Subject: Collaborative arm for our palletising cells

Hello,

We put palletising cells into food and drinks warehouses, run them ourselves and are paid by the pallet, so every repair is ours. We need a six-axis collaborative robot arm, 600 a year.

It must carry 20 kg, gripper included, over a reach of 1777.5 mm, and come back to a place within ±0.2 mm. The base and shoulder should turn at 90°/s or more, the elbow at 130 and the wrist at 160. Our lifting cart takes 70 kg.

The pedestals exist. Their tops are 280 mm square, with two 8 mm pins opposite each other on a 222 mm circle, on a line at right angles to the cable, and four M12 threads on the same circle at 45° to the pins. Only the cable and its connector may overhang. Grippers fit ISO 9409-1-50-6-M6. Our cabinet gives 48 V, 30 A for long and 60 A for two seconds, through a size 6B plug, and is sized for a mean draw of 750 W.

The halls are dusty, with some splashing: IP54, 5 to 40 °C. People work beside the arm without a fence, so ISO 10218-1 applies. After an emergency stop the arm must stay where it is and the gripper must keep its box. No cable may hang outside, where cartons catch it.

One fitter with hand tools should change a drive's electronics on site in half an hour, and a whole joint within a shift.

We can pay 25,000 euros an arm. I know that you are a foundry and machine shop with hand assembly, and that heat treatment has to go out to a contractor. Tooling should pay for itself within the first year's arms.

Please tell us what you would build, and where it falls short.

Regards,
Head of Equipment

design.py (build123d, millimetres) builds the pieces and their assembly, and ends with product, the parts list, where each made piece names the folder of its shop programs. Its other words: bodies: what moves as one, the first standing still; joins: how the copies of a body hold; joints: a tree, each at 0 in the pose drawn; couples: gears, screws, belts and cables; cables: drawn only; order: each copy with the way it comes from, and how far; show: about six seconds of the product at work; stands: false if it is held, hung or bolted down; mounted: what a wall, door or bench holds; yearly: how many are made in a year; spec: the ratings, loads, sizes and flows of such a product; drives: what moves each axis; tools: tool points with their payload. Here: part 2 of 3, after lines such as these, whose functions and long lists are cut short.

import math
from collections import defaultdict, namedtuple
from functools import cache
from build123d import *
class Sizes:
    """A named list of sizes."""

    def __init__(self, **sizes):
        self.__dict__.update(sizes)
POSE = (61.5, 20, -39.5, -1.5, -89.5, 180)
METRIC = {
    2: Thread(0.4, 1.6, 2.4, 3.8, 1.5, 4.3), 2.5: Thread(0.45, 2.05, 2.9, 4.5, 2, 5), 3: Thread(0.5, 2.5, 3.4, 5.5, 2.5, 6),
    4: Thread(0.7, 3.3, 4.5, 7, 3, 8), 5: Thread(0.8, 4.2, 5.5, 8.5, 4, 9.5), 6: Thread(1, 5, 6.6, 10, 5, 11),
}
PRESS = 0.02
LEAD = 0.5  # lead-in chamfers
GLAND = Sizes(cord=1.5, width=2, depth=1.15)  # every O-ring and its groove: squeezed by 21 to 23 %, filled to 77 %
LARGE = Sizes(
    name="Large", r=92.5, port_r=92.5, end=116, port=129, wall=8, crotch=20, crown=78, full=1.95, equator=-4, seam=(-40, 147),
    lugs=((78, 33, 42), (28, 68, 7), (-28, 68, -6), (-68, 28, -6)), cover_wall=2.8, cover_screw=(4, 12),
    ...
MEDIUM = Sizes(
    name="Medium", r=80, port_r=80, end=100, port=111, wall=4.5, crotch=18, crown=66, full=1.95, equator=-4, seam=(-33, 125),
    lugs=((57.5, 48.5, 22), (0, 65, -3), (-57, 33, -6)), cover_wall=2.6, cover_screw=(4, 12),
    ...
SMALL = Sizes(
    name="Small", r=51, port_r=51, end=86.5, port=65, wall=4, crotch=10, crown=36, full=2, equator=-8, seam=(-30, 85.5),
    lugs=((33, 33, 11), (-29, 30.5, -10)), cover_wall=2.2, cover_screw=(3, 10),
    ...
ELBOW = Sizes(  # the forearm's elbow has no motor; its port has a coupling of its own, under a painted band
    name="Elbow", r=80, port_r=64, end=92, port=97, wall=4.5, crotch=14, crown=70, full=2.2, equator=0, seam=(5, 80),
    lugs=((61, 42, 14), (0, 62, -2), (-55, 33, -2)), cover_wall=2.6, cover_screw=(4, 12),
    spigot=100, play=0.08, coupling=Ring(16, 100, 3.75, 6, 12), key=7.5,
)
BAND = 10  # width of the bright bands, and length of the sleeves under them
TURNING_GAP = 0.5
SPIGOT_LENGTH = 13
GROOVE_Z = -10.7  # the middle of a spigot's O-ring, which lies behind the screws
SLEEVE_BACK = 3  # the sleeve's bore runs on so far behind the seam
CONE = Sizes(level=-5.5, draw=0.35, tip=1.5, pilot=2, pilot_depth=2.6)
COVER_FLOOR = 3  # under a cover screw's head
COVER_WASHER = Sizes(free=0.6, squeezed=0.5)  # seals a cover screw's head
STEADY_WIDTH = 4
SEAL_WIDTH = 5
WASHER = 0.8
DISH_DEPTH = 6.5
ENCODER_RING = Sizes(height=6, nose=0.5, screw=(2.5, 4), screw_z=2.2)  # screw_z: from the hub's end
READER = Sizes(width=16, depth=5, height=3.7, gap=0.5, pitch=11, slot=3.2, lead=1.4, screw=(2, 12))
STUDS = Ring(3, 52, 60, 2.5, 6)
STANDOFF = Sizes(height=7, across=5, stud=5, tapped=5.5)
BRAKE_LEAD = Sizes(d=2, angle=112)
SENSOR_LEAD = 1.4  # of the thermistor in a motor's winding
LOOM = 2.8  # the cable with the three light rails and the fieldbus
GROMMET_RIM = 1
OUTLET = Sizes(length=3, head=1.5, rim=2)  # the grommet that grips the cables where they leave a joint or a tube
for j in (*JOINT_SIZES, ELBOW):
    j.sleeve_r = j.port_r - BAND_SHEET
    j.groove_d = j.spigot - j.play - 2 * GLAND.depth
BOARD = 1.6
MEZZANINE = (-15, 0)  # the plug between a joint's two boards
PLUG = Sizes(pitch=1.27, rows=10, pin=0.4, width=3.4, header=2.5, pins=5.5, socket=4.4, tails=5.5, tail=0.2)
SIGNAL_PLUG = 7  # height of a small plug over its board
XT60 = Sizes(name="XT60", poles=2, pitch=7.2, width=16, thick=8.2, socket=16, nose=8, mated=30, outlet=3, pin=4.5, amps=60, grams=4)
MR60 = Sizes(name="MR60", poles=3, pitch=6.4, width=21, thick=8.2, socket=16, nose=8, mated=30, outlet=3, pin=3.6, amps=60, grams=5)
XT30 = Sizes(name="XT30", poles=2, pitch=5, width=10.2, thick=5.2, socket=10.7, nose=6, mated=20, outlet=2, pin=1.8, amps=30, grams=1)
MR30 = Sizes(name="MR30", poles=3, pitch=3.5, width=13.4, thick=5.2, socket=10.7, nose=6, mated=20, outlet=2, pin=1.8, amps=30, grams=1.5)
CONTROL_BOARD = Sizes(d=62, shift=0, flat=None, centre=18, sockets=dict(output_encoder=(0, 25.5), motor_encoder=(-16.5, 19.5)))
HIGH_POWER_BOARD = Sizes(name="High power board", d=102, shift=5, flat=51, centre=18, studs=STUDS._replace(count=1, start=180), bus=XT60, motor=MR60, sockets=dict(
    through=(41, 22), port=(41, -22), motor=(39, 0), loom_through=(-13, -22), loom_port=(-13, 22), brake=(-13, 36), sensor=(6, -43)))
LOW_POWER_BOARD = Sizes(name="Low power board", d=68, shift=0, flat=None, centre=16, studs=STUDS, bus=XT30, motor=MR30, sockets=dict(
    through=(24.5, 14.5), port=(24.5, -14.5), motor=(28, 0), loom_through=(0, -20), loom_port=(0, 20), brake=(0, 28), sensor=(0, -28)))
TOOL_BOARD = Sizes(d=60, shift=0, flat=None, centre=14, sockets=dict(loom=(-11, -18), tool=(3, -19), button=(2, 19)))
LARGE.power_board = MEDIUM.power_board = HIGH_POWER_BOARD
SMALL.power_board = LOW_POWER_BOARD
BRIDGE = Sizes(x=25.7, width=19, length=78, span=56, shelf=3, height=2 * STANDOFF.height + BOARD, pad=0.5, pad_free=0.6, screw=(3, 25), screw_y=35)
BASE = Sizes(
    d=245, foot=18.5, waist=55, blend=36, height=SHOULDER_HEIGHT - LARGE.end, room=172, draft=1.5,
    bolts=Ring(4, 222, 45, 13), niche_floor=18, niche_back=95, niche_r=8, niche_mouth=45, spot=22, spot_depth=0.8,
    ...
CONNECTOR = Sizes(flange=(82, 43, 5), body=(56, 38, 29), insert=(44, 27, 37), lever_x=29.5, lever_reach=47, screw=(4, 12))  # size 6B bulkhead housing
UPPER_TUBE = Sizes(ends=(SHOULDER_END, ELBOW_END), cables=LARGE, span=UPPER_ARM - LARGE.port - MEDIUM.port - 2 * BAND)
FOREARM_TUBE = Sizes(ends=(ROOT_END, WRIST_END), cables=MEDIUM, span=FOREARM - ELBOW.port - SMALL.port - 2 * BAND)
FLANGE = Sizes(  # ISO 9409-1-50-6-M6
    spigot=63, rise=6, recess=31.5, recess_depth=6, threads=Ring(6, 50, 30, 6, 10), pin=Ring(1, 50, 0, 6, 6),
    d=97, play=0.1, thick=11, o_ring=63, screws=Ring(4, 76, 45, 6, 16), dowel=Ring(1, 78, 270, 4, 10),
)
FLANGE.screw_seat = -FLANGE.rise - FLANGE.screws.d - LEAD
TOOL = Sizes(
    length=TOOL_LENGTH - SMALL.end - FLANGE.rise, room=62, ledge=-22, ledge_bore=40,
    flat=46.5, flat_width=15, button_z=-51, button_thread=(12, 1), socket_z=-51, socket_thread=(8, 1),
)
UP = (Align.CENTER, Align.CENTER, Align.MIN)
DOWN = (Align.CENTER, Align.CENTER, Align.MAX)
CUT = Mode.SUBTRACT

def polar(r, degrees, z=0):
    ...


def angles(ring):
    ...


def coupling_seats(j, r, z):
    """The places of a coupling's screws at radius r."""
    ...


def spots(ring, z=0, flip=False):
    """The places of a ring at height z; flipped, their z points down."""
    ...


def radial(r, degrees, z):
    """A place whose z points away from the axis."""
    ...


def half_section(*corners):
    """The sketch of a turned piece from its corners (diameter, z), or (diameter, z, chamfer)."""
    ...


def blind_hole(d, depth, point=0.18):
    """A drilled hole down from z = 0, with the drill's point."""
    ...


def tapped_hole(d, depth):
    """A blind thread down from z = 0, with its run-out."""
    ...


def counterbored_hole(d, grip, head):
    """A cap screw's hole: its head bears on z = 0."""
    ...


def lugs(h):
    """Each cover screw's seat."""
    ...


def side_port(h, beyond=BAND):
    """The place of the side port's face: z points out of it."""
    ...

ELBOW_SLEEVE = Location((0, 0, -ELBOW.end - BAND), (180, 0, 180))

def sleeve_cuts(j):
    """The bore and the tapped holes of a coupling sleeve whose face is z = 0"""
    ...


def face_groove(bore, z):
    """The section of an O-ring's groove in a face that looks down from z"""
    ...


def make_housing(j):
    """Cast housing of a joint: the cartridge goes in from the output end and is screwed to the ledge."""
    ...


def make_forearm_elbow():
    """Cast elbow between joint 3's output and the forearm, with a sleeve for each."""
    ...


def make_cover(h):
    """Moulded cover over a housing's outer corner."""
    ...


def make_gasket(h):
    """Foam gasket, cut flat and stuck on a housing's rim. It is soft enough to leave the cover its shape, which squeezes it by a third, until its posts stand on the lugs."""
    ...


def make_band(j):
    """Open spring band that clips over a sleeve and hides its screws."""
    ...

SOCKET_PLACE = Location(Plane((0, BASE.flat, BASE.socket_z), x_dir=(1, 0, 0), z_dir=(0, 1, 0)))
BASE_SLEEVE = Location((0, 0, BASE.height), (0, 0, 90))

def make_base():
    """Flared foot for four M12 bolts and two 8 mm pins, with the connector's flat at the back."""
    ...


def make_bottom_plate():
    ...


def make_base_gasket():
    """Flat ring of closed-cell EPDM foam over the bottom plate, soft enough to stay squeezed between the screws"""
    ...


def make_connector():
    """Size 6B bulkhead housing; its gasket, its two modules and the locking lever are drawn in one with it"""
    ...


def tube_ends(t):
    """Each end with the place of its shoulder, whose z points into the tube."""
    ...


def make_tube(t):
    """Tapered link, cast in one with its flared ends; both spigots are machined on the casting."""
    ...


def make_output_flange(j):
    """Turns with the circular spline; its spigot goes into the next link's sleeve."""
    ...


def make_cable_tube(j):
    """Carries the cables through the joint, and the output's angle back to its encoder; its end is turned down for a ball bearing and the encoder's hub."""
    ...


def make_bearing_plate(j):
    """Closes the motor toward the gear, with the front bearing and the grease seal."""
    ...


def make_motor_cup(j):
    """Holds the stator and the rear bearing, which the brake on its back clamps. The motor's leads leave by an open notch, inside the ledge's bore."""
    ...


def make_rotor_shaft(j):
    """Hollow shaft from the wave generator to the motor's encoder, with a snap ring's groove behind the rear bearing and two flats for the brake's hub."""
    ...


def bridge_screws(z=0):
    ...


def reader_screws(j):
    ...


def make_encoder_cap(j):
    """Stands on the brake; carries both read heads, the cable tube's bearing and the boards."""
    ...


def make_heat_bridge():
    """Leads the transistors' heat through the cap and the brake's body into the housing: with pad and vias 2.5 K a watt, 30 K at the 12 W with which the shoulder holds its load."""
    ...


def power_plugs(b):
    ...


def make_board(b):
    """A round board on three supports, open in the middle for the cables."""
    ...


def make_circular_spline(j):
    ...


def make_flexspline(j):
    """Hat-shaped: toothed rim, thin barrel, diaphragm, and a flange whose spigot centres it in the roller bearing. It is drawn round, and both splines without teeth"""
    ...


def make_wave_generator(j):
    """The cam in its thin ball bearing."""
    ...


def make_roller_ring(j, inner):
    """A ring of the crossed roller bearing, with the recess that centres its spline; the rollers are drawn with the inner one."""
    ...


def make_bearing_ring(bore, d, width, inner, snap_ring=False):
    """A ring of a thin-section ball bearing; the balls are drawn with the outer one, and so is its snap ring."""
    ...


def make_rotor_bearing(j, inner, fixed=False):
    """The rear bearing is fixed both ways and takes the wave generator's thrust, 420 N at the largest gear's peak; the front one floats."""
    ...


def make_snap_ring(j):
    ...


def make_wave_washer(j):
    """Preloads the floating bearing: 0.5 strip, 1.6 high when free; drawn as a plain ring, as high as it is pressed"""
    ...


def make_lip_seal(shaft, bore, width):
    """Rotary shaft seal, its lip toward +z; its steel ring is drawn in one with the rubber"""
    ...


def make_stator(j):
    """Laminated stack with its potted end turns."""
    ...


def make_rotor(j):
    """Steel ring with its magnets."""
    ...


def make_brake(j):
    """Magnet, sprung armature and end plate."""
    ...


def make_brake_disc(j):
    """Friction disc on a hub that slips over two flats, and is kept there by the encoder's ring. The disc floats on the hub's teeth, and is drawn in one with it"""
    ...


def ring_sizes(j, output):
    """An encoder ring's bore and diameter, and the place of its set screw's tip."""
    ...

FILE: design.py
def make_encoder_ring(j, output):
    """Magnetic code ring on a steel hub with a set screw. The output's stands by its nose on the bearing's inner ring, the motor's on the shaft's shoulder."""
    (bore, d, screw), e = ring_sizes(j, output), ENCODER_RING
    foot = [(bore + 2.4, 0), (bore + 2.4, e.nose), (d, e.nose)] if output else [(d, 0)]
    with BuildPart() as ring:
        revolve(half_section((bore, 0, 0.3), *foot, (d, e.height), (bore, e.height, 0.3)), Axis.Z)
        with Locations(screw * Pos(0, 0, -0.5)):
            Cylinder(e.screw[0] / 2, d / 2, align=UP, mode=CUT)
    return ring.part


def make_read_head(j, upper):
    """The motor's head hangs under the cap, the output's stands on it; two screws hold both."""
    outer = j.reader_y + READER.depth / 2
    with BuildPart() as head:
        with BuildSketch():
            with Locations((0, outer + 0.3 * upper)):
                Rectangle(READER.width, outer / 2 + 2, align=(Align.CENTER, Align.MAX))
            Circle((j.output_ring_d if upper else j.motor_ring_d) / 2 + READER.gap, mode=CUT)
            if not upper:
                Circle(j.dish / 2 - 0.2, mode=Mode.INTERSECT)
        extrude(amount=READER.height)
        with Locations(*reader_screws(j)):
            Hole(METRIC[2].clear / 2 if upper else 1)
    return head.part


# ================================================================ tool end
def make_tool_body():
    """Bright round body on joint 6's output: it holds the tool board, the hand-guiding button and the tool socket."""
    j, t, f = SMALL, TOOL, FLANGE
    seat, sleeve = f.thick - t.length, 2 * j.sleeve_r
    with BuildPart() as body:
        revolve(half_section(
            (t.ledge_bore, 0), (sleeve, 0), (sleeve, -BAND), (2 * j.r, -BAND), (2 * j.r, -t.length, LEAD), (f.d, -t.length, LEAD), (f.d, seat),
            (t.room, seat, 0.3), (t.room, t.ledge), (t.ledge_bore, t.ledge)), Axis.Z)
        add(sleeve_cuts(j), mode=CUT)
        with Locations((0, t.flat, t.button_z)):
            Box(2 * j.r, 10, t.flat_width, align=(Align.CENTER, Align.MIN, Align.CENTER), mode=CUT)
        for place, (d, pitch) in ((radial(j.r + 1, 90, t.button_z), t.button_thread), (radial(j.r + 1, 0, t.socket_z), t.socket_thread)):
            with Locations(place):
                Cylinder(d / 2, j.r - t.room / 2 + 3, align=DOWN, mode=CUT)
        with Locations(*spots(f.screws, seat, flip=True)):
            add(tapped_hole(f.screws.d, f.screws.length - 3), mode=CUT)
        with Locations(*spots(f.dowel, seat, flip=True)):
            add(blind_hole(f.dowel.d - PRESS, f.dowel.length / 2 + 0.6), mode=CUT)
        with Locations(*spots(STUDS, t.ledge)):
            Cylinder(STUDS.d / 2, -t.ledge - BAND, align=UP, mode=CUT)
    return body.part


def make_tool_flange():
    """ISO 9409-1-50-6-M6; z = 0 is the tool's face, and +z points at the tool."""
    f = FLANGE
    back, spigot = -f.rise - f.thick, f.spigot - 0.02
    with BuildPart() as flange:
        revolve(half_section((0, -f.recess_depth), (f.recess + 0.01, -f.recess_depth), (f.recess + 0.01, 0, 1), (spigot, 0, 1), (spigot, -f.rise),
                             (f.d - f.play, -f.rise, LEAD), (f.d - f.play, back, LEAD), (0, back)), Axis.Z)
        revolve(face_groove(f.o_ring, back), Axis.Z, mode=CUT)
        with Locations(*spots(f.threads)):
            add(tapped_hole(f.threads.d, f.threads.length), mode=CUT)
        with Locations(*spots(f.pin)):
            add(blind_hole(f.pin.d, f.pin.length + 0.6), mode=CUT)
        with Locations(*spots(f.screws, f.screw_seat)):
            add(counterbored_hole(f.screws.d, f.thick, f.screws.d + 1), mode=CUT)
        with Locations(Location(polar(f.dowel.circle / 2, -f.dowel.start, back), (180, 0, 0))):
            add(blind_hole(f.dowel.d + PRESS, f.dowel.length / 2 + 0.6), mode=CUT)
    return flange.part


def make_button():
    with BuildPart() as button:
        revolve(half_section((0, -16), (TOOL.button_thread[0], -16), (TOOL.button_thread[0], 0), (14, 0), (14, 1.5, 0.5), (10, 1.5), (10, 1), (9, 1), (9, 2, 0.4), (0, 2)), Axis.Z)
    return button.part


def make_tool_socket():
    d = TOOL.socket_thread[0]
    with BuildPart() as socket:
        revolve(half_section((0, -20), (d, -20), (d, 0), (d + 1, 0), (d + 1, 1), (d, 1), (d, 3.5), (d - 1, 3.5), (d - 1, 5.5), (d - 2.4, 5.5), (d - 2.4, 1), (0, 1)), Axis.Z)
    return socket.part


# ================================================================ standard parts
def make_screw(d, length):
    """ISO 4762."""
    t = METRIC[d]
    with BuildPart() as screw:
        revolve(half_section((0, -length), (d, -length, 0.12 * d), (d, 0), (t.head, 0), (t.head, d, 0.1 * d), (0, d)), Axis.Z)
        with BuildSketch(Plane.XY.offset(d)):
            RegularPolygon(t.key / 2, 6, major_radius=False)
        extrude(amount=-0.55 * d, mode=CUT)
    return screw.part


def make_set_screw(d, length, tip, key):
    """ISO 4026 with a flat point, or ISO 4027 with a cone; tip: the diameter of its end."""
    with BuildPart() as screw:
        revolve(half_section((0, -length), (tip, -length), (d, (d - tip) / 2 - length), (d, 0, 0.08 * d), (0, 0)), Axis.Z)
        with BuildSketch():
            RegularPolygon(key / 2, 6, major_radius=False)
        extrude(amount=-0.55 * d, mode=CUT)
    return screw.part


def make_pan_screw(d, length):
    """ISO 7045."""
    with BuildPart() as screw:
        revolve(half_section((0, -length), (d, -length, 0.12 * d), (d, 0), (5.6, 0), (5.6, 1.1), (3.4, 2.4), (0, 2.4)), Axis.Z)
        with BuildSketch(Plane.XY.offset(2.4)):
            Rectangle(3, 0.7)
            Rectangle(0.7, 3)
        extrude(amount=-1.4, mode=CUT)
    return screw.part


def make_dowel(d, length):
    """ISO 2338."""
    with BuildPart() as dowel:
        revolve(half_section((0, 0), (d, 0, 0.1 * d), (d, length, 0.1 * d), (0, length)), Axis.Z)
    return dowel.part


def make_o_ring(bore, j=None):
    """On a joint's spigot it is drawn as it sits: stretched, in the middle of its gland."""
    with BuildPart() as ring:
        Torus((j.groove_d + j.spigot) / 4 if j else (bore + GLAND.cord) / 2, GLAND.cord / 2)
    return ring.part


def make_sleeve(bore, d, length):
    """A plain rubber sleeve or washer."""
    with BuildPart() as sleeve:
        Cylinder(d / 2, length, align=UP)
        Hole(bore / 2)
    return sleeve.part


def make_cable_grommet(j, outlet=False):
    """Split grommet that grips the three cables: one in the power board's centre, one where they leave the joint. They twist between the two, and at no plug."""
    if outlet:
        head = j.mouth + 2 * OUTLET.rim
        corners = ((0, -OUTLET.head), (head, -OUTLET.head, 0.4), (head, 0), (j.mouth + 0.3, 0), (j.mouth + 0.3, OUTLET.length, 0.4), (0, OUTLET.length))
    else:
        waist, head = j.power_board.centre + 0.1, j.power_board.centre + 2 * GROMMET_RIM
        corners = ((0, -GROMMET_RIM), (head, -GROMMET_RIM, 0.4), (head, 0), (waist, 0), (waist, BOARD), (head, BOARD), (head, BOARD + GROMMET_RIM, 0.4), (0, BOARD + GROMMET_RIM))
    with BuildPart() as grommet:
        revolve(half_section(*corners), Axis.Z)
        for d, x, y in j.lanes:
            with Locations(Location((x, y), math.degrees(math.atan2(y, x)))):
                Hole(d / 2)
                Box(head, 0.2, 10, align=(Align.MIN, Align.CENTER, Align.CENTER), mode=CUT)
    return grommet.part


def keyed_outline(p, inset, z):
    """A power plug's section, keyed by two bevelled corners."""
    with BuildSketch(Plane.XY.offset(z)) as outline:
        Rectangle(p.thick - 2 * inset, p.width - 2 * inset)
        chamfer(outline.vertices().group_by(Axis.Y)[-1], (p.thick - 2 * inset) / 4)
    return outline.sketch


def poles(p):
    return [p.pitch * (k - (p.poles - 1) / 2) for k in range(p.poles)]


def make_power_socket(p):
    """The half that is soldered into the board; its pins are left out"""
    with BuildPart() as socket:
        extrude(keyed_outline(p, 0, 0), p.socket)
        extrude(keyed_outline(p, 0.7, p.socket), -p.nose, mode=CUT)
    return socket.part


def make_power_plug(p):
    """The half on the cable, with solder cups; its clip-on elbow is drawn in one with it"""
    with BuildPart() as plug:
        extrude(keyed_outline(p, 0, p.socket), p.mated - p.socket)
        extrude(keyed_outline(p, 0.7 - PRESS / 2, p.socket), 0.2 - p.nose)
    return plug.part


def make_thermal_pad():
    with BuildPart() as pad:
        Box(BRIDGE.width, BRIDGE.span - 2, BRIDGE.pad_free, align=UP)
    return pad.part


def make_mezzanine(header):
    """The two halves of the plug between a joint's boards; each is soldered to its board by its tails."""
    p = PLUG
    with BuildPart() as plug:
        Box(p.width, p.rows * p.pitch, p.header if header else p.socket, align=UP)
        with GridLocations(0, p.pitch, 1, p.rows):
            Box(p.tails, p.pin, p.tail, align=UP)
        with BuildSketch(Plane.XY.offset(1)):
            with GridLocations(p.pitch, p.pitch, 2, p.rows):
                Rectangle(p.pin, p.pin)
        extrude(amount=p.pins - 1, mode=Mode.ADD if header else CUT)
    return plug.part


def make_standoff():
    s = STANDOFF
    with BuildPart() as standoff:
        with BuildSketch():
            RegularPolygon(s.across / 2, 6, major_radius=False)
        extrude(amount=s.height)
        Cylinder(STUDS.d / 2, s.stud, align=DOWN)
        with Locations((0, 0, s.height)):
            Cylinder(STUDS.d / 2, s.tapped, align=DOWN, mode=CUT)
    return standoff.part


# ================================================================ where everything stands
places, body_of, joins, order, joints, couples, drives, cables = defaultdict(list), {}, [], [], [], [], [], []


def fit(piece, place, body):
    """Sets one more copy of a piece, and gives its name."""
    places[piece].append(place)
    name = f"{piece}-{len(places[piece])}"
    body_of[name] = body
    return name


def fit_screws(d, length, frame, seats, body, kind="Screw"):
    return [fit(f"{kind} M{d:g}x{length:g}", frame * seat, body) for seat in seats]


def fit_ring(ring, frame, z, body, flip=False):
    return fit_screws(ring.d, ring.length, frame, spots(ring, z, flip), body)


def fit_dowel(ring, frame, z, body):
    return fit(f"Dowel {ring.d}x{ring.length}", frame * spots(ring, z)[0], body)


def point(frame, *xyz):
    return [round(v, 3) for v in (frame * Pos(*xyz)).position]


def way(frame, side=1):
    return [round(v * side, 6) for v in Plane(frame).z_dir]


def put(copies, frame=None, travel=0):
    """A step of the assembly, along the frame's z: from its + side, or with a negative travel from the other."""
    step = {"put": [copies] if isinstance(copies, str) else list(copies)}
    return step | {"from": way(frame, math.copysign(1, travel)), "travel": abs(travel)} if travel else step


def group(name, *steps):
    order.append({"group": name, "steps": list(steps)})
    return "@" + name


def couple(j, sleeve, body):
    """The steps that set a coupling's screws; they are then tightened crosswise."""
    d, length = j.coupling.d, j.coupling.length
    tip = (j.spigot - j.play - d + CONE.tip) / 2 + CONE.draw
    seats = [sleeve * seat for seat in coupling_seats(j, tip + length, CONE.level)]
    return [put(fit(f"Cone screw M{d}x{length}", seat, body), seat, j.port_r - tip + 5) for seat in seats]


def fit_outlet(j, shoulder, host):
    """The step that closes a grommet round the cables and presses it into a spigot's tip."""
    grommet = fit(f"{j.name} outlet grommet", shoulder * Pos(0, 0, -SPIGOT_LENGTH), body_of[host])
    joins.append([grommet, host, "press"])
    return put(grommet, shoulder, -10)


def fit_spigot_ring(j, shoulder, body):
    """The step that stretches an O-ring over a spigot."""
    return {"put": [fit(f"O-ring {int(j.groove_d)}x{GLAND.cord}", shoulder * Pos(0, 0, GROOVE_Z), body)], "in_place": "opened"}


def fit_face_ring(bore, face, body):
    return fit(f"O-ring {bore}x{GLAND.cord}", face * Pos(0, 0, GLAND.depth / 2), body)


def fit_cover(h, frame, housing):
    """Gasket, cover and screws of a housing, and their steps."""
    (d, length), body = h.cover_screw, body_of[housing]
    gasket, cover = fit(f"{h.name} gasket", frame, body), fit(f"{h.name} cover", frame, body)
    joins.append([gasket, housing, "glue"])
    # each washer sits under its screw's head, and goes in before it
    washers = [fit(f"Sealing washer M{d}", frame * Pos(x, y, z + COVER_FLOOR), body) for x, y, z in lugs(h)]
    screws = fit_screws(d, length, frame, [Pos(x, y, z + COVER_FLOOR + COVER_WASHER.squeezed) for x, y, z in lugs(h)], body)
    return [put(gasket, frame, 110), put(cover, frame, 120), put(washers, frame, 90), put(screws, frame, 90)]


def fit_band(j, sleeve, host):
    back = max(range(0, 360, 90), key=lambda a: Plane(sleeve * Rot(0, 0, a)).x_dir.Y)  # its ends meet at the back
    band = fit(f"{j.name} band", sleeve * Pos(0, 0, -BAND) * Rot(0, 0, back), body_of[host])
    joins.append([band, host, "clamp"])  # by its own spring; no screw draws it shut
    return {"put": [band], "in_place": "opened"}


def fit_joint(number, j, name, at, out, case, output, sense):
    """One cartridge in its housing. at and out stand in the seam, on the side of the housing (body case) and of the output.
    sense is 1 where the output moves, -1 where the housing does."""
    rotor, frame = f"{name} rotor", at * Pos(0, 0, j.end)
    own = lambda piece, body, z=0: fit(f"{j.name} {piece}", (out if body == output else at) * Pos(0, 0, z), body)
    housing = fit(f"{j.name} housing", frame, case)
    # motor
    cup, plate, stator = own("motor cup", case), own("bearing plate", case), own("stator", case)
    shaft, magnets = own("rotor shaft", rotor), own("rotor", rotor)
    front, rear = [(own(f"{kind} inner ring", rotor, z), own(f"{kind} outer ring", case, z)) for kind, z in (("bearing", j.front_bearing), ("fixed bearing", j.floor))]
    snap_ring = own("snap ring", rotor, j.back)
    washer = own("wave washer", case, j.front_bearing - WASHER)
    shaft_seal = fit(f"{j.name} shaft seal", at * Pos(0, 0, j.hub + SEAL_WIDTH) * Rot(180, 0, 0), case)
    # gear and output
    flex, spline, cam = own("flexspline", case), own("circular spline", output), own("wave generator", rotor)
    outer, inner = own("roller outer ring", case), own("roller inner ring", output)
    flange, tube = own("output flange", output), own("cable tube", output)
    nose_seal, gap_seal = own("nose seal", output, j.spline - SEAL_WIDTH), fit(f"{j.name} gap seal", at * Pos(0, 0, TURNING_GAP + j.gap_seal) * Rot(180, 0, 0), case)
    output_pin = fit_dowel(j.output_pin, out, j.spline - j.output_pin.length / 2, output)
    mount_pin = fit_dowel(j.mount_pin, at, j.seat - j.mount_pin.length / 2, case)
    # brake, encoders and boards
    brake, disc, cap = own("brake", case), own("brake disc", rotor), own("encoder cap", case)
    steady = [own(f"steady bearing {ring} ring", body, j.cap_top - STEADY_WIDTH) for ring, body in (("inner", output), ("outer", case))]
    rings = []
    for piece, body, z in (("motor encoder ring", rotor, j.cap), ("output encoder ring", output, j.cap_top)):
        d, length = ENCODER_RING.screw
        seat = at * Pos(0, 0, z) * ring_sizes(j, body == output)[2] * Pos(0, 0, length)  # a ring goes on at any angle, and is zeroed afterwards
        rings.append([put(fit(f"{j.name} {piece}", at * Pos(0, 0, z), body), at, 30), put(fit(f"Set screw M{d}x{length}", seat, body), seat, 10)])
    motor_head, output_head = own("motor read head", case, j.cap + DISH_DEPTH - READER.height), own("output read head", case, j.cap_top)
    head_screws = fit_screws(*READER.screw, at, [Pos(x, y, j.cap_top + READER.height) for x, y in reader_screws(j)], case)
    levels = [j.cap_top + k * (STANDOFF.height + BOARD) for k in range(3)]
    studs = j.power_board.studs
    lower, upper = [[fit("Standoff", at * spot, case) for spot in spots(ring, z)] for ring, z in zip((STUDS, studs), levels)]
    control_screws = fit_screws(STUDS.d, STUDS.length, at, [spot for spot, a in zip(spots(STUDS, levels[1]), angles(STUDS)) if a not in angles(studs)], case)
    control = fit("Control board", at * Pos(0, 0, levels[1] - BOARD), case)
    power = fit(j.power_board.name, at * Pos(0, 0, levels[2] - BOARD), case)
    header = fit("Mezzanine header", at * Pos(*MEZZANINE, levels[1]), case)
    socket = fit("Mezzanine socket", at * Pos(*MEZZANINE, levels[2] - BOARD) * Rot(180, 0, 0), case)
    reader_exit = at * radial(j.dish / 2, 90, j.reader_level)
    reader_sleeve, grommet = fit(f"{j.name} encoder sleeve", reader_exit, case), own("cable grommet", case, levels[2] - BOARD)
    sockets, plugs = [], {}
    for use, p in power_plugs(j.power_board):
        place = at * Pos(*j.power_board.sockets[use], levels[2])
        sockets.append(fit(f"{p.name} socket", place, case))
        if (number, use) != (6, "through"):  # the motors' bus ends at the last joint
            plugs[use] = fit(f"{p.name} plug", place, case)
            joins.append([plugs[use], sockets[-1], "press"])
    cooling, cooling_screws = [], []
    if j.power_board is HIGH_POWER_BOARD:
        bridge, pad = fit("Heat bridge", at * Pos(0, 0, j.cap_top), case), fit("Thermal pad", at * Pos(BRIDGE.x, 0, j.cap_top + BRIDGE.height - BRIDGE.pad), case)
        joins.append([pad, bridge, "glue"])
        cooling, cooling_screws = [put(bridge, at, 25), put(pad, at, 15)], [put(fit_screws(*BRIDGE.screw, at, bridge_screws(levels[2]), case), at, 40)]

    joins.extend([[header, control, "solder"], *([part, power, "solder"] for part in (socket, *sockets))])
    joins.extend([*([a, b, "glue"] for a, b in ((stator, cup), (magnets, shaft), (tube, flange))),
                  *([a, b, "press"] for a, b in ((front[0], shaft), (rear[0], shaft), (shaft_seal, plate), (nose_seal, flange), (gap_seal, housing),
                                                   (output_pin, flange), (mount_pin, cup), (reader_sleeve, cap), (grommet, power)))])
    reach = j.cap_top + 45
    rotor_set = group(f"rotor {number}", put(shaft), put(magnets, at, reach), put(front, at, -j.cup - 10))
    plate_set = group(f"bearing plate {number}", put(plate), put(shaft_seal, at, -15), put(washer, at, 20))
    flange_set = group(f"output {number}", put(flange), put(tube, at, 30), put(nose_seal, at, reach), put(output_pin, at, 20), fit_spigot_ring(j, out, output))
    cap_set = group(f"encoder cap {number}", put(cap), put(motor_head, at, -15), put(reader_sleeve, at, -10), put(output_head, at, 15), put(head_screws, at, 20))
    control_set = group(f"control board {number}", put(control), put(header, at, 10))
    power_set = group(f"power board {number}", put(power), put(socket, at, -10), put(sockets, at, 10))
    cartridge = group(
        f"cartridge {number}", put(cup), put(mount_pin, at, 70), put(stator, at, -60), put(rotor_set, at, -reach),
        put(rear, at, 40), {"put": [snap_ring], "in_place": "opened"}, put(plate_set, at, -j.cup - 10),
        put([flex, outer, inner, spline, cam], at, -j.cup), put(fit_ring(j.unit_screws, at, j.unit_seat, case), at, 100),
        put(fit_ring(j.cam_screws, at, j.race - j.cam_web, rotor, True), at, -40),
        put(flange_set, at, -reach), put(fit_ring(j.output_screws, out, j.output_seat, output, True), at, -60),
        put([brake, disc], at, 60), *rings[0], put(cap_set, at, 30), put(fit_ring(j.brake_screws, at, j.cap_top, case), at, 50), put(steady, at, 15),
        *rings[1], put(lower, at, 15), put(control_set, at, 25), put(upper + control_screws, at, 25), *cooling, put(power_set, at, 25),
        put(fit_ring(studs, at, levels[2], case), at, 25), *cooling_screws, put(plugs.pop("motor"), at, 15), {"put": [grommet], "in_place": "opened"})
    whole = group(f"joint {number}", put(housing), put(cartridge, at, -reach - 10), put(fit_ring(j.mount_screws, at, j.race, case, True), at, -j.seat - 35), put(gap_seal, at, -30),
                  fit_outlet(j, out, flange))

    # the controller keeps the range; the rotor turns one more than the catalogue's ratio, since the flexspline is held
    limit, now = 160 if j is MEDIUM else 360, POSE[number - 1]
    joints.append({"name": name, "type": "hinge", "on": (output, case)[sense > 0], "moves": (case, output)[sense > 0], "at": point(at, 0, 0, (j.race + j.hat) / 2),
                   "axis": way(at), "range": [-limit - now, limit - now]})
    joints.append({"name": rotor, "type": "hinge", "on": case, "moves": rotor, "at": point(at, 0, 0, j.floor), "axis": way(at)})
    couples.append({"follows": rotor, "drive": name, "ratio": sense * (j.ratio + 1), "between": [cam, spline if sense > 0 else flex], "unit": True})
    drives.append({"joint": name, "by": [stator, magnets], "rated": j.rated, "peak": j.peak, "speed": j.speed, "brake": True})
    return Sizes(j=j, at=at, out=out, frame=frame, case=case, output=output, housing=housing, whole=whole, board_top=levels[2], control_top=levels[1],
                 port=frame * side_port(j), turn=sense * now, plug_in=put(plugs.values(), at, 15))


def fit_tube(name, t, sleeve, body):
    """A tube with its O-rings and grommets; gives the group and the place of the sleeve at the far end."""
    tube, steps = fit(name, sleeve, body), []
    for e, shoulder in tube_ends(t):
        steps += [fit_spigot_ring(e.joint, sleeve * shoulder, body), fit_outlet(t.cables, sleeve * shoulder, tube)]
    return group(name.lower(), put(tube), *steps), sleeve * shoulder


def turning(number, j, name, sleeve, case, output):
    """A joint whose housing is coupled by its side port, and whose output carries the next link."""
    at = sleeve * side_port(j).inverse() * Pos(0, 0, -j.end)
    return fit_joint(number, j, name, at, at * Rot(0, 0, POSE[number - 1]), case, output, 1)


def riding(number, j, name, sleeve, case, output):
    """A joint whose output is coupled to the link before, and whose housing turns."""
    return fit_joint(number, j, name, sleeve * Rot(0, 0, POSE[number - 1]), sleeve, case, output, -1)


# the chain, from the floor out
base = fit("Base", Location(), "foot")
connector = fit("Connector", SOCKET_PLACE, "foot")
j1 = riding(1, LARGE, "base", BASE_SLEEVE, "shoulder link", "foot")
j2 = riding(2, LARGE, "shoulder", j1.port, "upper arm", "shoulder link")
upper_tube, elbow_end = fit_tube("Upper tube", UPPER_TUBE, j2.port, "upper arm")
j3 = turning(3, MEDIUM, "elbow", elbow_end, "upper arm", "forearm")
elbow_frame = j3.out * ELBOW_SLEEVE.inverse()
forearm_elbow, forearm_root = fit("Forearm elbow", elbow_frame, "forearm"), elbow_frame * side_port(ELBOW)
forearm_tube, wrist_end = fit_tube("Forearm tube", FOREARM_TUBE, forearm_root, "forearm")
j4 = turning(4, SMALL, "wrist 1", wrist_end, "forearm", "wrist link 1")
j5 = turning(5, SMALL, "wrist 2", j4.out, "wrist link 1", "wrist link 2")
j6 = turning(6, SMALL, "wrist 3", j5.out, "wrist link 2", "tool")
JOINTS = (j1, j2, j3, j4, j5, j6)

# tool end
hand = j6.out
tool_face = hand * Pos(0, 0, -TOOL.length - FLANGE.rise) * Rot(180, 0, 0)
tool_body, tool_flange = fit("Tool body", hand, "tool"), fit("Tool flange", tool_face, "tool")
tool_board_place = hand * Pos(0, 0, TOOL.ledge - STANDOFF.height) * Rot(180, 0, 0)
button_place, tool_socket_place = hand * radial(TOOL.flat, 90, TOOL.button_z), hand * radial(SMALL.r, 0, TOOL.socket_z)
tool_pin = fit_dowel(FLANGE.dowel, hand, FLANGE.thick - TOOL.length - FLANGE.dowel.length / 2, "tool")
joins.append([tool_pin, tool_body, "press"])
flange_set = group("tool flange", put(tool_flange), put(fit_face_ring(FLANGE.o_ring, tool_face * Pos(0, 0, -FLANGE.rise - FLANGE.thick), "tool"), hand, 10))
tool_end = group(
    "tool end", put(tool_body), put(tool_pin, hand, -25), put([fit("Standoff", hand * spot, "tool") for spot in spots(STUDS, TOOL.ledge, True)], hand, -60),
    put(fit("Tool board", tool_board_place, "tool"), hand, -50), put(fit_ring(STUDS, tool_board_place, BOARD, "tool"), hand, -50),
    put(fit("Button", button_place, "tool"), button_place, 30), put(fit("Tool socket", tool_socket_place, "tool"), tool_socket_place, 30), put(flange_set, hand, -20),
    put(fit_ring(FLANGE.screws, tool_face, FLANGE.screw_seat, "tool"), hand, -35))

# Order of assembly. Cables are threaded at each step, and plugged once the arm is coupled, with the joints at mid-travel. A pair of power cores comes with one plug: it is threaded by its bare end,
# and its second plug is soldered on behind the joint. The blackened screws are of class 12.9, and go in with threadlocker, those of boards lightly. The covers' screws have
# a dry nylon patch instead, as the liquid cracks PC-ABS. The faces round each gear's grease get a liquid gasket. A joint comes out by its two bands and couplings, a board by its cover.
# With the two set screws of its encoders loose, a joint comes apart down to brake, gear and seals.
FLOOR, OUT = Location(), 2 * SPIGOT_LENGTH
plate_z = BASE.recess - BASE.squeezed - BASE.plate
order += [
    put(base), put(connector, SOCKET_PLACE, 20),
    put(fit_screws(*CONNECTOR.screw, SOCKET_PLACE, [Pos(0, 0, CONNECTOR.flange[2]) * p for p in GridLocations(*BASE.socket_holes, 2, 2)], "foot"), SOCKET_PLACE, 60),
    put(j1.whole, j1.out, OUT), *couple(LARGE, BASE_SLEEVE, "foot"),
    put(j2.whole, j2.out, OUT), *couple(LARGE, j1.port, j1.case),
    put(upper_tube, j2.port, OUT), *couple(LARGE, j2.port, j2.case),
    put(j3.whole, j3.port, -OUT), *couple(MEDIUM, j3.port, j3.case),
    put(forearm_elbow, j3.out, -OUT), *couple(MEDIUM, j3.out, "forearm"),
    put(forearm_tube, forearm_root, OUT), *couple(ELBOW, forearm_root, "forearm"),
    put(j4.whole, j4.port, -OUT), *couple(SMALL, j4.port, j4.case),
    put(j5.whole, j5.port, -OUT), *couple(SMALL, j5.port, j5.case),
    put(j6.whole, j6.port, -OUT), *couple(SMALL, j6.port, j6.case),
    put(tool_end, hand, -OUT), *couple(SMALL, hand, "tool"),
    *(step for k in JOINTS for step in (k.plug_in, *fit_cover(k.j, k.frame, k.housing))), *fit_cover(ELBOW, elbow_frame, forearm_elbow),
    put(fit("Base gasket", Pos(0, 0, BASE.recess - BASE.gasket), "foot"), FLOOR, -15), put(fit("Bottom plate", Pos(0, 0, plate_z), "foot"), FLOOR, -15),
    put(fit_screws(BASE.plate_screws.d, BASE.plate_screws.length, FLOOR, spots(BASE.plate_screws, plate_z, True), "foot", "Pan screw"), FLOOR, -20),
    fit_band(LARGE, BASE_SLEEVE, base), *(fit_band(k.j, k.port, k.housing) for k in JOINTS), fit_band(MEDIUM, j3.out, forearm_elbow),
    fit_band(ELBOW, forearm_root, forearm_elbow), fit_band(SMALL, hand, tool_body),
]


# ================================================================ cables
def lay(d, finish, corners):
    """A cable along straight runs between corners (body, point), each corner bent to a radius of four diameters, or less where its two runs are too short. The small locking plugs are left out"""
    at = [Vector(p) for _, p in corners]
    runs = [b - a for a, b in zip(at, at[1:])]
    wants = [0, *(4 * d * math.tan(math.radians(a.get_angle(b)) / 2) for a, b in zip(runs, runs[1:])), 0]
    shares = [min(run.length / (a + b + 1e-9), 1) for run, a, b in zip(runs, wants, wants[1:])]
    through = [(corners[0][0], at[0], runs[0])]
    for k in range(1, len(at) - 1):
        cut = wants[k] * min(shares[k - 1], shares[k])
        through += [(corners[k][0], at[k] + run.normalized() * cut * side, run) for run, side in ((runs[k - 1], -1), (runs[k], 1))]
    through.append((corners[-1][0], at[-1], runs[-1]))
    kept = [t for t, after in zip(through, through[1:]) if (after[1] - t[1]).length > 1] + through[-1:]
    cables.append({"d": d, "finish": finish, "through": [[body, [round(v, 2) for v in p], [round(v, 4) for v in run.normalized()]] for body, p, run in kept]})


def on(k, *points):
    """Corners on a joint's case."""
    return [(k.case, point(k.at, *p)) for p in points]


def from_socket(k, socket, d, *onward):
    """Up from a small plug on a joint's power board, and over the points (x, y), to end above the last of them."""
    x, y = k.j.power_board.sockets[socket]
    foot = k.board_top + SIGNAL_PLUG
    return on(k, (x, y, foot), *((*p, foot + 3 * d) for p in ((x, y), *onward)))

def from_plug(k, use, pole, side, run):
    """Out of a power plug's elbow along x, toward side, and on to x = run."""
    board = k.j.power_board
    p, (x, y) = board.motor if use == "motor" else board.bus, board.sockets[use]
    y, z = y + poles(p)[pole], k.board_top + p.mated - p.outlet
    return [(x + side * p.thick / 2, y, z), (run, y, z)]


def through_joint(k, lane):
    """From the power board down the cable tube and out of its grommet, twisted by the joint's angle."""
    (d, x, y), board = k.j.lanes[lane], k.j.power_board
    if lane < 2:
        start = from_plug(k, "through", lane, -1, board.sockets["through"][0] - board.bus.thick / 2 - 3 * d)
        start = on(k, *start, (x, y, start[-1][2]))
    else:
        start = from_socket(k, "loom_through", d, (x, y))
    back, front = k.j.tube_ends[1] - 6, k.j.tube_ends[0] + 6
    twist = [(k.case if f < 0.6 else k.output, point(k.at * Rot(0, 0, f * k.turn), x, y, back + f * (front - back))) for f in (0, 0.25, 0.5, 0.75, 1)]
    return start + twist


def to_port(k, lane, lanes):
    """From the power board to the grommet in the side port."""
    (d, x, y), j = lanes[lane], k.j
    turn, (plug_x, plug_y) = j.port - SLEEVE_BACK - OUTLET.head - 3 * d, j.power_board.sockets["through"]
    if lane < 2:
        start = on(k, *from_plug(k, "port", lane, 1, j.lead_x - lane * d))
    else:
        beside = plug_y + j.power_board.bus.width / 2 + d
        start = from_socket(k, "loom_port", d, (plug_x / 2, beside), (plug_x + 14, beside))
    return start + [(k.case, point(k.port, x, y, z)) for z in (turn - j.port - BAND, 0)]


# Four 48 V rails come from the cabinet, each with its own electronic fuse; 0 V is common. The connector's earth contact is on its housing, and so on the base.
#   Motor bus: 30 A, and 60 A for two seconds, which is longer than any lift; the shoulder alone takes 48 A at its peak and full speed. The controller keeps
#     all axes together under that, and the tool under 3.2 m/s. The braking resistor and bulk capacitors lie on the arm's side of the contactors.
#     Two loose FEP cores: 4 mm2 to joint 3, 2.5 mm2 to joint 4, and 1.5 mm2 behind the 15 A fuse at the inlet of each wrist board.
#   Gate rail, 0.2 A: the only source of each power board's 12 V for its gate drivers.
#   Brake rail, 2 A: the only source of the coils (57 W in all), each behind a 0.5 A fuse and its joint's low-side switch, by the red lead.
#   Logic rail, 1 A: each control board's 3.3 V (controller, fieldbus, encoders) and the tool board's 24 V at 1 A, 0.7 A together. No stop cuts it, so the tool keeps its grip.
# The stop circuit's two channels each have a contact in the motor bus, the gate rail and the brake rail. They open 1.2 s after the stop, which the drives use to halt,
# or at once on a fault or loss of power. No part joins these rails in the arm, so a turning motor feeds neither coil nor gate: torque goes and the brakes close without any program.
# To free a person, a hold-to-run button on the cabinet closes the brake rail alone, and the pendant picks the joint; the motors stay dead.
# The green loom holds the three light rails (the brakes' on two cores) and the fieldbus (CAN, a twisted pair), from board to board; from joint 6 to the tool board it has 0 V too.
# Its fine-stranded cores lie loose in a PTFE braid. A turn of a joint twists the cables between two grommets, over 120 mm at least, and takes up 1.5 mm of their slack.
# Motors: three half bridges on the joint's power board, by the orange leads (6, 4 and 1 mm2). At 0.14 N m an ampere they make 44 V at top speed,
# and the gears' peaks take 50 A in joints 1 and 2, 36 A in joint 3, 10 A in the wrist. Each winding's thermistor: by the white lead.
# Encoders: both read heads, by the grey leads, to the control board. The output's head keeps its count of turns without power, and no brake lifts while it is dead.
# Button and tool socket: to the tool board.
for lane, (finish, inlet) in enumerate((("red rubber", -14), ("black rubber", -6), ("green rubber", 12))):
    (heavy, x, y), (middle, u, v), light = LARGE.lanes[lane], MEDIUM.lanes[lane], SMALL.lanes[lane][0]
    start = [("foot", p) for p in (point(SOCKET_PLACE, inlet, 0, -8), point(SOCKET_PLACE, inlet, 0, -30), point(BASE_SLEEVE, x, y, BASE.socket_z - BASE.height))]
    lay(heavy, finish, start + through_joint(j1, lane)[::-1])
    lay(heavy, finish, to_port(j1, lane, LARGE.lanes)[:-1] + through_joint(j2, lane)[::-1])
    lay(heavy, finish, to_port(j2, lane, LARGE.lanes) + to_port(j3, lane, LARGE.lanes)[::-1])
    elbow = [("forearm", p) for p in (point(j3.out, u, v, -BAND - ELBOW.end + u), point(forearm_root, u, v, -30), point(forearm_root, u, v, 0))]
    lay(middle, finish, through_joint(j3, lane) + elbow + to_port(j4, lane, MEDIUM.lanes)[::-1])
    lay(light, finish, through_joint(j4, lane) + to_port(j5, lane, SMALL.lanes)[-2::-1])
    lay(light, finish, through_joint(j5, lane) + to_port(j6, lane, SMALL.lanes)[-2::-1])
(x, y), foot = TOOL_BOARD.sockets["loom"], BOARD + SIGNAL_PLUG
lay(LOOM, "green rubber", through_joint(j6, 2) + [("tool", point(tool_board_place, *p)) for p in ((0, -SMALL.lanes[2][2], foot + 3 * LOOM), (x, y, foot + 3 * LOOM), (x, y, foot))])
for k in JOINTS:
    j = k.j
    winding, clear = (j.cup_room / 2 - 1 - j.motor_lead / 2, j.stack[1] + j.turns - 0.5), j.back - 1
    for pole in range(3):
        y = (pole - 1) * (j.motor_lead + 0.3)
        lay(j.motor_lead, "orange rubber", on(k, *from_plug(k, "motor", pole, 1, j.lead_x), (j.lead_x, y, clear), (winding[0], y, winding[1])))
    y, outside = -1.5 * j.motor_lead - 1.6, j.lead_x - j.motor_lead / 4
    lay(SENSOR_LEAD, "white rubber", from_socket(k, "sensor", SENSOR_LEAD, polar(outside + 0.7, -75)[:2]) + on(
        k, polar(outside + 0.7, -75, j.cap_top), *(polar(outside + 0.5, a, j.cap) for a in (-60, -45, -30)), (outside, y, j.cap), (outside, y, clear), (winding[0] - 0.5, y, winding[1])))
    d, angle, (x, y) = BRAKE_LEAD.d, BRAKE_LEAD.angle, j.power_board.sockets["brake"]
    edge, outside = j.power_board.d / 2 + polar(j.power_board.shift, angle)[0] + d, j.brake_d / 2 + 1.5 * d
    lay(d, "red rubber", on(k, (x, y, k.board_top + SIGNAL_PLUG), (x, y, k.board_top + SIGNAL_PLUG + 1.5 * d), polar(edge, angle, k.board_top + 2 * d), polar(edge, angle, k.control_top + d),
                            polar(outside, angle, j.cap_top + d), polar(outside, angle, j.back + 3), polar(j.brake_d / 2, angle, j.back + 3)))
    start, beside = j.reader_y + READER.depth / 2, j.brake_d / 2 + 3
    for socket, first in (("motor_encoder", ((0, start, j.reader_level), (0, beside, j.reader_level), (0, beside, j.cap_top + 3))),
                          ("output_encoder", ((0, start, j.cap_top + 1.5), (0, CONTROL_BOARD.d / 2 + 6, j.cap_top + 1.5)))):
        x, y = CONTROL_BOARD.sockets[socket]
        out = (CONTROL_BOARD.d / 2 + 6) / math.hypot(x, y)
        lay(READER.lead, "grey rubber", on(k, *first, (x * out, y * out, k.control_top + 2), (x * 1.1, y * 1.1, k.control_top + 2)))
for socket, place, depth in (("button", button_place, 16), ("tool", tool_socket_place, 20)):
    x, y = TOOL_BOARD.sockets[socket]
    level = -(TOOL.button_z if socket == "button" else TOOL.socket_z) + TOOL.ledge - STANDOFF.height
    lay(2 if socket == "tool" else 1.6, "grey rubber", [("tool", p) for p in (point(place, 0, 0, -depth), point(place, 0, 0, -depth - 6), point(tool_board_place, x, y, level), point(tool_board_place, x, y, BOARD + SIGNAL_PLUG))])


def copies(piece, shape):
    return [place * shape for place in places[piece]]


if __name__ == "__main__":
    assembly = Compound(children=[
        *copies("Base", make_base()),  # Base
        *copies("Bottom plate", make_bottom_plate()),  # Bottom plate
        *copies("Base gasket", make_base_gasket()),  # Base gasket
        *copies("Connector", make_connector()),  # Connector
        *copies("Upper tube", make_tube(UPPER_TUBE)),  # Upper tube
        *copies("Forearm elbow", make_forearm_elbow()),  # Forearm elbow
        *copies("Elbow cover", make_cover(ELBOW)),  # Elbow cover
        *copies("Elbow gasket", make_gasket(ELBOW)),  # Elbow gasket
        *copies("Elbow band", make_band(ELBOW)),  # Elbow band
        *copies("Forearm tube", make_tube(FOREARM_TUBE)),  # Forearm tube
        *copies("Tool body", make_tool_body()),  # Tool body
        *copies("Tool flange", make_tool_flange()),  # Tool flange
        *copies("Button", make_button()),  # Button
        *copies("Tool socket", make_tool_socket()),  # Tool socket
        *copies("Large housing", make_housing(LARGE)),  # Large housing
        *copies("Large cover", make_cover(LARGE)),  # Large cover
        *copies("Large gasket", make_gasket(LARGE)),  # Large gasket
        *copies("Large band", make_band(LARGE)),  # Large band
        *copies("Large output flange", make_output_flange(LARGE)),  # Large output flange
        *copies("Large cable tube", make_cable_tube(LARGE)),  # Large cable tube
        *copies("Large bearing plate", make_bearing_plate(LARGE)),  # Large bearing plate
        *copies("Large motor cup", make_motor_cup(LARGE)),  # Large motor cup
        *copies("Large rotor shaft", make_rotor_shaft(LARGE)),  # Large rotor shaft
        *copies("Large encoder cap", make_encoder_cap(LARGE)),  # Large encoder cap
        *copies("Large circular spline", make_circular_spline(LARGE)),  # Large circular spline
        *copies("Large flexspline", make_flexspline(LARGE)),  # Large flexspline
        *copies("Large wave generator", make_wave_generator(LARGE)),  # Large wave generator
        *copies("Large roller inner ring", make_roller_ring(LARGE, True)),  # Large roller inner ring
        *copies("Large roller outer ring", make_roller_ring(LARGE, False)),  # Large roller outer ring
        *copies("Large bearing inner ring", make_rotor_bearing(LARGE, True)),  # Large bearing inner ring
        *copies("Large bearing outer ring", make_rotor_bearing(LARGE, False)),  # Large bearing outer ring
        *copies("Large fixed bearing inner ring", make_rotor_bearing(LARGE, True, fixed=True)),  # Large fixed bearing inner ring
        *copies("Large fixed bearing outer ring", make_rotor_bearing(LARGE, False, fixed=True)),  # Large fixed bearing outer ring
        *copies("Large steady bearing inner ring", make_bearing_ring(*LARGE.steady[:2], STEADY_WIDTH, True)),  # Large steady bearing inner ring
        *copies("Large steady bearing outer ring", make_bearing_ring(*LARGE.steady[:2], STEADY_WIDTH, False)),  # Large steady bearing outer ring
        *copies("Large snap ring", make_snap_ring(LARGE)),  # Large snap ring
        *copies("Large wave washer", make_wave_washer(LARGE)),  # Large wave washer
        *copies("Large shaft seal", make_lip_seal(LARGE.journal, LARGE.shaft_seal, SEAL_WIDTH)),  # Large shaft seal
        *copies("Large nose seal", make_lip_seal(LARGE.nose, LARGE.nose_seal, SEAL_WIDTH)),  # Large nose seal
        *copies("Large gap seal", make_lip_seal(LARGE.collar, LARGE.gear_d, LARGE.gap_seal)),  # Large gap seal
        *copies("Large stator", make_stator(LARGE)),  # Large stator
        *copies("Large rotor", make_rotor(LARGE)),  # Large rotor
        *copies("Large brake", make_brake(LARGE)),  # Large brake
        *copies("Large brake disc", make_brake_disc(LARGE)),  # Large brake disc
        *copies("Large motor encoder ring", make_encoder_ring(LARGE, False)),  # Large motor encoder ring
        *copies("Large output encoder ring", make_encoder_ring(LARGE, True)),  # Large output encoder ring
        *copies("Large motor read head", make_read_head(LARGE, False)),  # Large motor read head
        *copies("Large output read head", make_read_head(LARGE, True)),  # Large output read head
        *copies("Large encoder sleeve", make_sleeve(READER.lead, READER.slot + 0.2, (LARGE.brake_d - LARGE.dish) / 2 + 1)),  # Large encoder sleeve
        *copies("Large cable grommet", make_cable_grommet(LARGE)),  # Large cable grommet
        *copies("Large outlet grommet", make_cable_grommet(LARGE, outlet=True)),  # Large outlet grommet
        *copies("Medium housing", make_housing(MEDIUM)),  # Medium housing
        *copies("Medium cover", make_cover(MEDIUM)),  # Medium cover
        *copies("Medium gasket", make_gasket(MEDIUM)),  # Medium gasket
        *copies("Medium band", make_band(MEDIUM)),  # Medium band
        *copies("Medium output flange", make_output_flange(MEDIUM)),  # Medium output flange
        *copies("Medium cable tube", make_cable_tube(MEDIUM)),  # Medium cable tube
        *copies("Medium bearing plate", make_bearing_plate(MEDIUM)),  # Medium bearing plate
        *copies("Medium motor cup", make_motor_cup(MEDIUM)),  # Medium motor cup
        *copies("Medium rotor shaft", make_rotor_shaft(MEDIUM)),  # Medium rotor shaft
        *copies("Medium encoder cap", make_encoder_cap(MEDIUM)),  # Medium encoder cap
        *copies("Medium circular spline", make_circular_spline(MEDIUM)),  # Medium circular spline
        *copies("Medium flexspline", make_flexspline(MEDIUM)),  # Medium flexspline
        *copies("Medium wave generator", make_wave_generator(MEDIUM)),  # Medium wave generator
        *copies("Medium roller inner ring", make_roller_ring(MEDIUM, True)),  # Medium roller inner ring
        *copies("Medium roller outer ring", make_roller_ring(MEDIUM, False)),  # Medium roller outer ring
        *copies("Medium bearing inner ring", make_rotor_bearing(MEDIUM, True)),  # Medium bearing inner ring
        *copies("Medium bearing outer ring", make_rotor_bearing(MEDIUM, False)),  # Medium bearing outer ring
        *copies("Medium fixed bearing inner ring", make_rotor_bearing(MEDIUM, True, fixed=True)),  # Medium fixed bearing inner ring
        *copies("Medium fixed bearing outer ring", make_rotor_bearing(MEDIUM, False, fixed=True)),  # Medium fixed bearing outer ring
        *copies("Medium steady bearing inner ring", make_bearing_ring(*MEDIUM.steady[:2], STEADY_WIDTH, True)),  # Medium steady bearing inner ring
        *copies("Medium steady bearing outer ring", make_bearing_ring(*MEDIUM.steady[:2], STEADY_WIDTH, False)),  # Medium steady bearing outer ring
        *copies("Medium snap ring", make_snap_ring(MEDIUM)),  # Medium snap ring
        *copies("Medium wave washer", make_wave_washer(MEDIUM)),  # Medium wave washer
        *copies("Medium shaft seal", make_lip_seal(MEDIUM.journal, MEDIUM.shaft_seal, SEAL_WIDTH)),  # Medium shaft seal
        *copies("Medium nose seal", make_lip_seal(MEDIUM.nose, MEDIUM.nose_seal, SEAL_WIDTH)),  # Medium nose seal
        *copies("Medium gap seal", make_lip_seal(MEDIUM.collar, MEDIUM.gear_d, MEDIUM.gap_seal)),  # Medium gap seal
        *copies("Medium stator", make_stator(MEDIUM)),  # Medium stator
        *copies("Medium rotor", make_rotor(MEDIUM)),  # Medium rotor
        *copies("Medium brake", make_brake(MEDIUM)),  # Medium brake
        *copies("Medium brake disc", make_brake_disc(MEDIUM)),  # Medium brake disc
        *copies("Medium motor encoder ring", make_encoder_ring(MEDIUM, False)),  # Medium motor encoder ring
        *copies("Medium output encoder ring", make_encoder_ring(MEDIUM, True)),  # Medium output encoder ring
        *copies("Medium motor read head", make_read_head(MEDIUM, False)),  # Medium motor read head
        *copies("Medium output read head", make_read_head(MEDIUM, True)),  # Medium output read head
        *copies("Medium encoder sleeve", make_sleeve(READER.lead, READER.slot + 0.2, (MEDIUM.brake_d - MEDIUM.dish) / 2 + 1)),  # Medium encoder sleeve
        *copies("Medium cable grommet", make_cable_grommet(MEDIUM)),  # Medium cable grommet
        *copies("Medium outlet grommet", make_cable_grommet(MEDIUM, outlet=True)),  # Medium outlet grommet
        *copies("Small housing", make_housing(SMALL)),  # Small housing
        *copies("Small cover", make_cover(SMALL)),  # Small cover
        *copies("Small gasket", make_gasket(SMALL)),  # Small gasket
        *copies("Small band", make_band(SMALL)),  # Small band
        *copies("Small output flange", make_output_flange(SMALL)),  # Small output flange
        *copies("Small cable tube", make_cable_tube(SMALL)),  # Small cable tube
        *copies("Small bearing plate", make_bearing_plate(SMALL)),  # Small bearing plate
        *copies("Small motor cup", make_motor_cup(SMALL)),  # Small motor cup
        *copies("Small rotor shaft", make_rotor_shaft(SMALL)),  # Small rotor shaft
        *copies("Small encoder cap", make_encoder_cap(SMALL)),  # Small encoder cap
        *copies("Small circular spline", make_circular_spline(SMALL)),  # Small circular spline
        *copies("Small flexspline", make_flexspline(SMALL)),  # Small flexspline
        *copies("Small wave generator", make_wave_generator(SMALL)),  # Small wave generator
        *copies("Small roller inner ring", make_roller_ring(SMALL, True)),  # Small roller inner ring
        *copies("Small roller outer ring", make_roller_ring(SMALL, False)),  # Small roller outer ring
        *copies("Small bearing inner ring", make_rotor_bearing(SMALL, True)),  # Small bearing inner ring
        *copies("Small bearing outer ring", make_rotor_bearing(SMALL, False)),  # Small bearing outer ring
        *copies("Small fixed bearing inner ring", make_rotor_bearing(SMALL, True, fixed=True)),  # Small fixed bearing inner ring
        *copies("Small fixed bearing outer ring", make_rotor_bearing(SMALL, False, fixed=True)),  # Small fixed bearing outer ring
        *copies("Small steady bearing inner ring", make_bearing_ring(*SMALL.steady[:2], STEADY_WIDTH, True)),  # Small steady bearing inner ring
        *copies("Small steady bearing outer ring", make_bearing_ring(*SMALL.steady[:2], STEADY_WIDTH, False)),  # Small steady bearing outer ring
        *copies("Small snap ring", make_snap_ring(SMALL)),  # Small snap ring
        *copies("Small wave washer", make_wave_washer(SMALL)),  # Small wave washer
        *copies("Small shaft seal", make_lip_seal(SMALL.journal, SMALL.shaft_seal, SEAL_WIDTH)),  # Small shaft seal
        *copies("Small nose seal", make_lip_seal(SMALL.nose, SMALL.nose_seal, SEAL_WIDTH)),  # Small nose seal
        *copies("Small gap seal", make_lip_seal(SMALL.collar, SMALL.gear_d, SMALL.gap_seal)),  # Small gap seal
        *copies("Small stator", make_stator(SMALL)),  # Small stator
        *copies("Small rotor", make_rotor(SMALL)),  # Small rotor
        *copies("Small brake", make_brake(SMALL)),  # Small brake
        *copies("Small brake disc", make_brake_disc(SMALL)),  # Small brake disc
        *copies("Small motor encoder ring", make_encoder_ring(SMALL, False)),  # Small motor encoder ring
        *copies("Small output encoder ring", make_encoder_ring(SMALL, True)),  # Small output encoder ring
        *copies("Small motor read head", make_read_head(SMALL, False)),  # Small motor read head
        *copies("Small output read head", make_read_head(SMALL, True)),  # Small output read head
        *copies("Small encoder sleeve", make_sleeve(READER.lead, READER.slot + 0.2, (SMALL.brake_d - SMALL.dish) / 2 + 1)),  # Small encoder sleeve
        *copies("Small cable grommet", make_cable_grommet(SMALL)),  # Small cable grommet
        *copies("Small outlet grommet", make_cable_grommet(SMALL, outlet=True)),  # Small outlet grommet
        *copies("Control board", make_board(CONTROL_BOARD)),  # Control board
        *copies("High power board", make_board(HIGH_POWER_BOARD)),  # High power board
        *copies("Low power board", make_board(LOW_POWER_BOARD)),  # Low power board
        *copies("Tool board", make_board(TOOL_BOARD)),  # Tool board
        *copies("Mezzanine header", make_mezzanine(True)),  # Mezzanine header
        *copies("Mezzanine socket", make_mezzanine(False)),  # Mezzanine socket
        *copies("Heat bridge", make_heat_bridge()),  # Heat bridge
        *copies("Thermal pad", make_thermal_pad()),  # Thermal pad
        *copies("XT60 socket", make_power_socket(XT60)),  # XT60 socket
        *copies("XT60 plug", make_power_plug(XT60)),  # XT60 plug
        *copies("MR60 socket", make_power_socket(MR60)),  # MR60 socket
        *copies("MR60 plug", make_power_plug(MR60)),  # MR60 plug
        *copies("XT30 socket", make_power_socket(XT30)),  # XT30 socket
        *copies("XT30 plug", make_power_plug(XT30)),  # XT30 plug
        *copies("MR30 socket", make_power_socket(MR30)),  # MR30 socket
        *copies("MR30 plug", make_power_plug(MR30)),  # MR30 plug
        *copies("Standoff", make_standoff()),  # Standoff
        *copies("Dowel 3x6", make_dowel(3, 6)),  # Dowel 3x6
        *copies("Dowel 3x8", make_dowel(3, 8)),  # Dowel 3x8
        *copies("Dowel 4x10", make_dowel(4, 10)),  # Dowel 4x10
        *copies("Dowel 4x12", make_dowel(4, 12)),  # Dowel 4x12
        *copies("Dowel 4x8", make_dowel(4, 8)),  # Dowel 4x8
        *copies("O-ring 113x1.5", make_o_ring(113, MEDIUM)),  # O-ring 113x1.5
        *copies("O-ring 137x1.5", make_o_ring(137, LARGE)),  # O-ring 137x1.5
        *copies("O-ring 63x1.5", make_o_ring(63)),  # O-ring 63x1.5
        *copies("O-ring 72x1.5", make_o_ring(72, SMALL)),  # O-ring 72x1.5
        *copies("O-ring 97x1.5", make_o_ring(97, ELBOW)),  # O-ring 97x1.5
        *copies("Cone screw M6x12", make_set_screw(6, 12, CONE.tip, 3)),  # Cone screw M6x12
        *copies("Cone screw M6x20", make_set_screw(6, 20, CONE.tip, 3)),  # Cone screw M6x20
        *copies("Set screw M2.5x4", make_set_screw(2.5, 4, 1.9, 1.3)),  # Set screw M2.5x4
        *copies("Pan screw M3x8", make_pan_screw(3, 8)),  # Pan screw M3x8
        *copies("Screw M2.5x12", make_screw(2.5, 12)),  # Screw M2.5x12
        *copies("Screw M2.5x6", make_screw(2.5, 6)),  # Screw M2.5x6
        *copies("Screw M2.5x8", make_screw(2.5, 8)),  # Screw M2.5x8
        *copies("Screw M2x12", make_screw(2, 12)),  # Screw M2x12
        *copies("Screw M3x10", make_screw(3, 10)),  # Screw M3x10
        *copies("Screw M3x12", make_screw(3, 12)),  # Screw M3x12
        *copies("Screw M3x16", make_screw(3, 16)),  # Screw M3x16
        *copies("Screw M3x20", make_screw(3, 20)),  # Screw M3x20
        *copies("Screw M3x25", make_screw(3, 25)),  # Screw M3x25
        *copies("Screw M3x30", make_screw(3, 30)),  # Screw M3x30
        *copies("Screw M3x35", make_screw(3, 35)),  # Screw M3x35
        *copies("Screw M4x12", make_screw(4, 12)),  # Screw M4x12
        *copies("Screw M4x16", make_screw(4, 16)),  # Screw M4x16
        *copies("Screw M4x35", make_screw(4, 35)),  # Screw M4x35
        *copies("Screw M5x35", make_screw(5, 35)),  # Screw M5x35
        *copies("Screw M5x50", make_screw(5, 50)),  # Screw M5x50
        *copies("Screw M6x16", make_screw(6, 16)),  # Screw M6x16
        *copies("Screw M6x40", make_screw(6, 40)),  # Screw M6x40
        *copies("Screw M6x60", make_screw(6, 60)),  # Screw M6x60
        *copies("Sealing washer M3", make_sleeve(3, METRIC[3].head, COVER_WASHER.free)),  # Sealing washer M3
        *copies("Sealing washer M4", make_sleeve(4, METRIC[4].head, COVER_WASHER.free)),  # Sealing washer M4
    ])


# ================================================================ product
PAINT, BRIGHT, STEEL = "#5c6988 paint", "aluminium", "steel"


def made(name, material, finish, **more):
    return {name: {"folder": name.lower().replace(" ", "_"), "material": material, "finish": finish, **more}}


def bought(name, what, material, finish, grams, **more):
    return {name: {"bought": what, "material": material, "finish": finish, "grams": grams, **more}}


def threads(d, seats, depth, male=False, pitch=None):
    """Threads that run down from each seat."""
    return [{"male": male, "d": d, "pitch": pitch or METRIC[d].pitch, "from": point(s, 0, 0, 0), "to": point(s, 0, 0, -depth)} for s in seats]
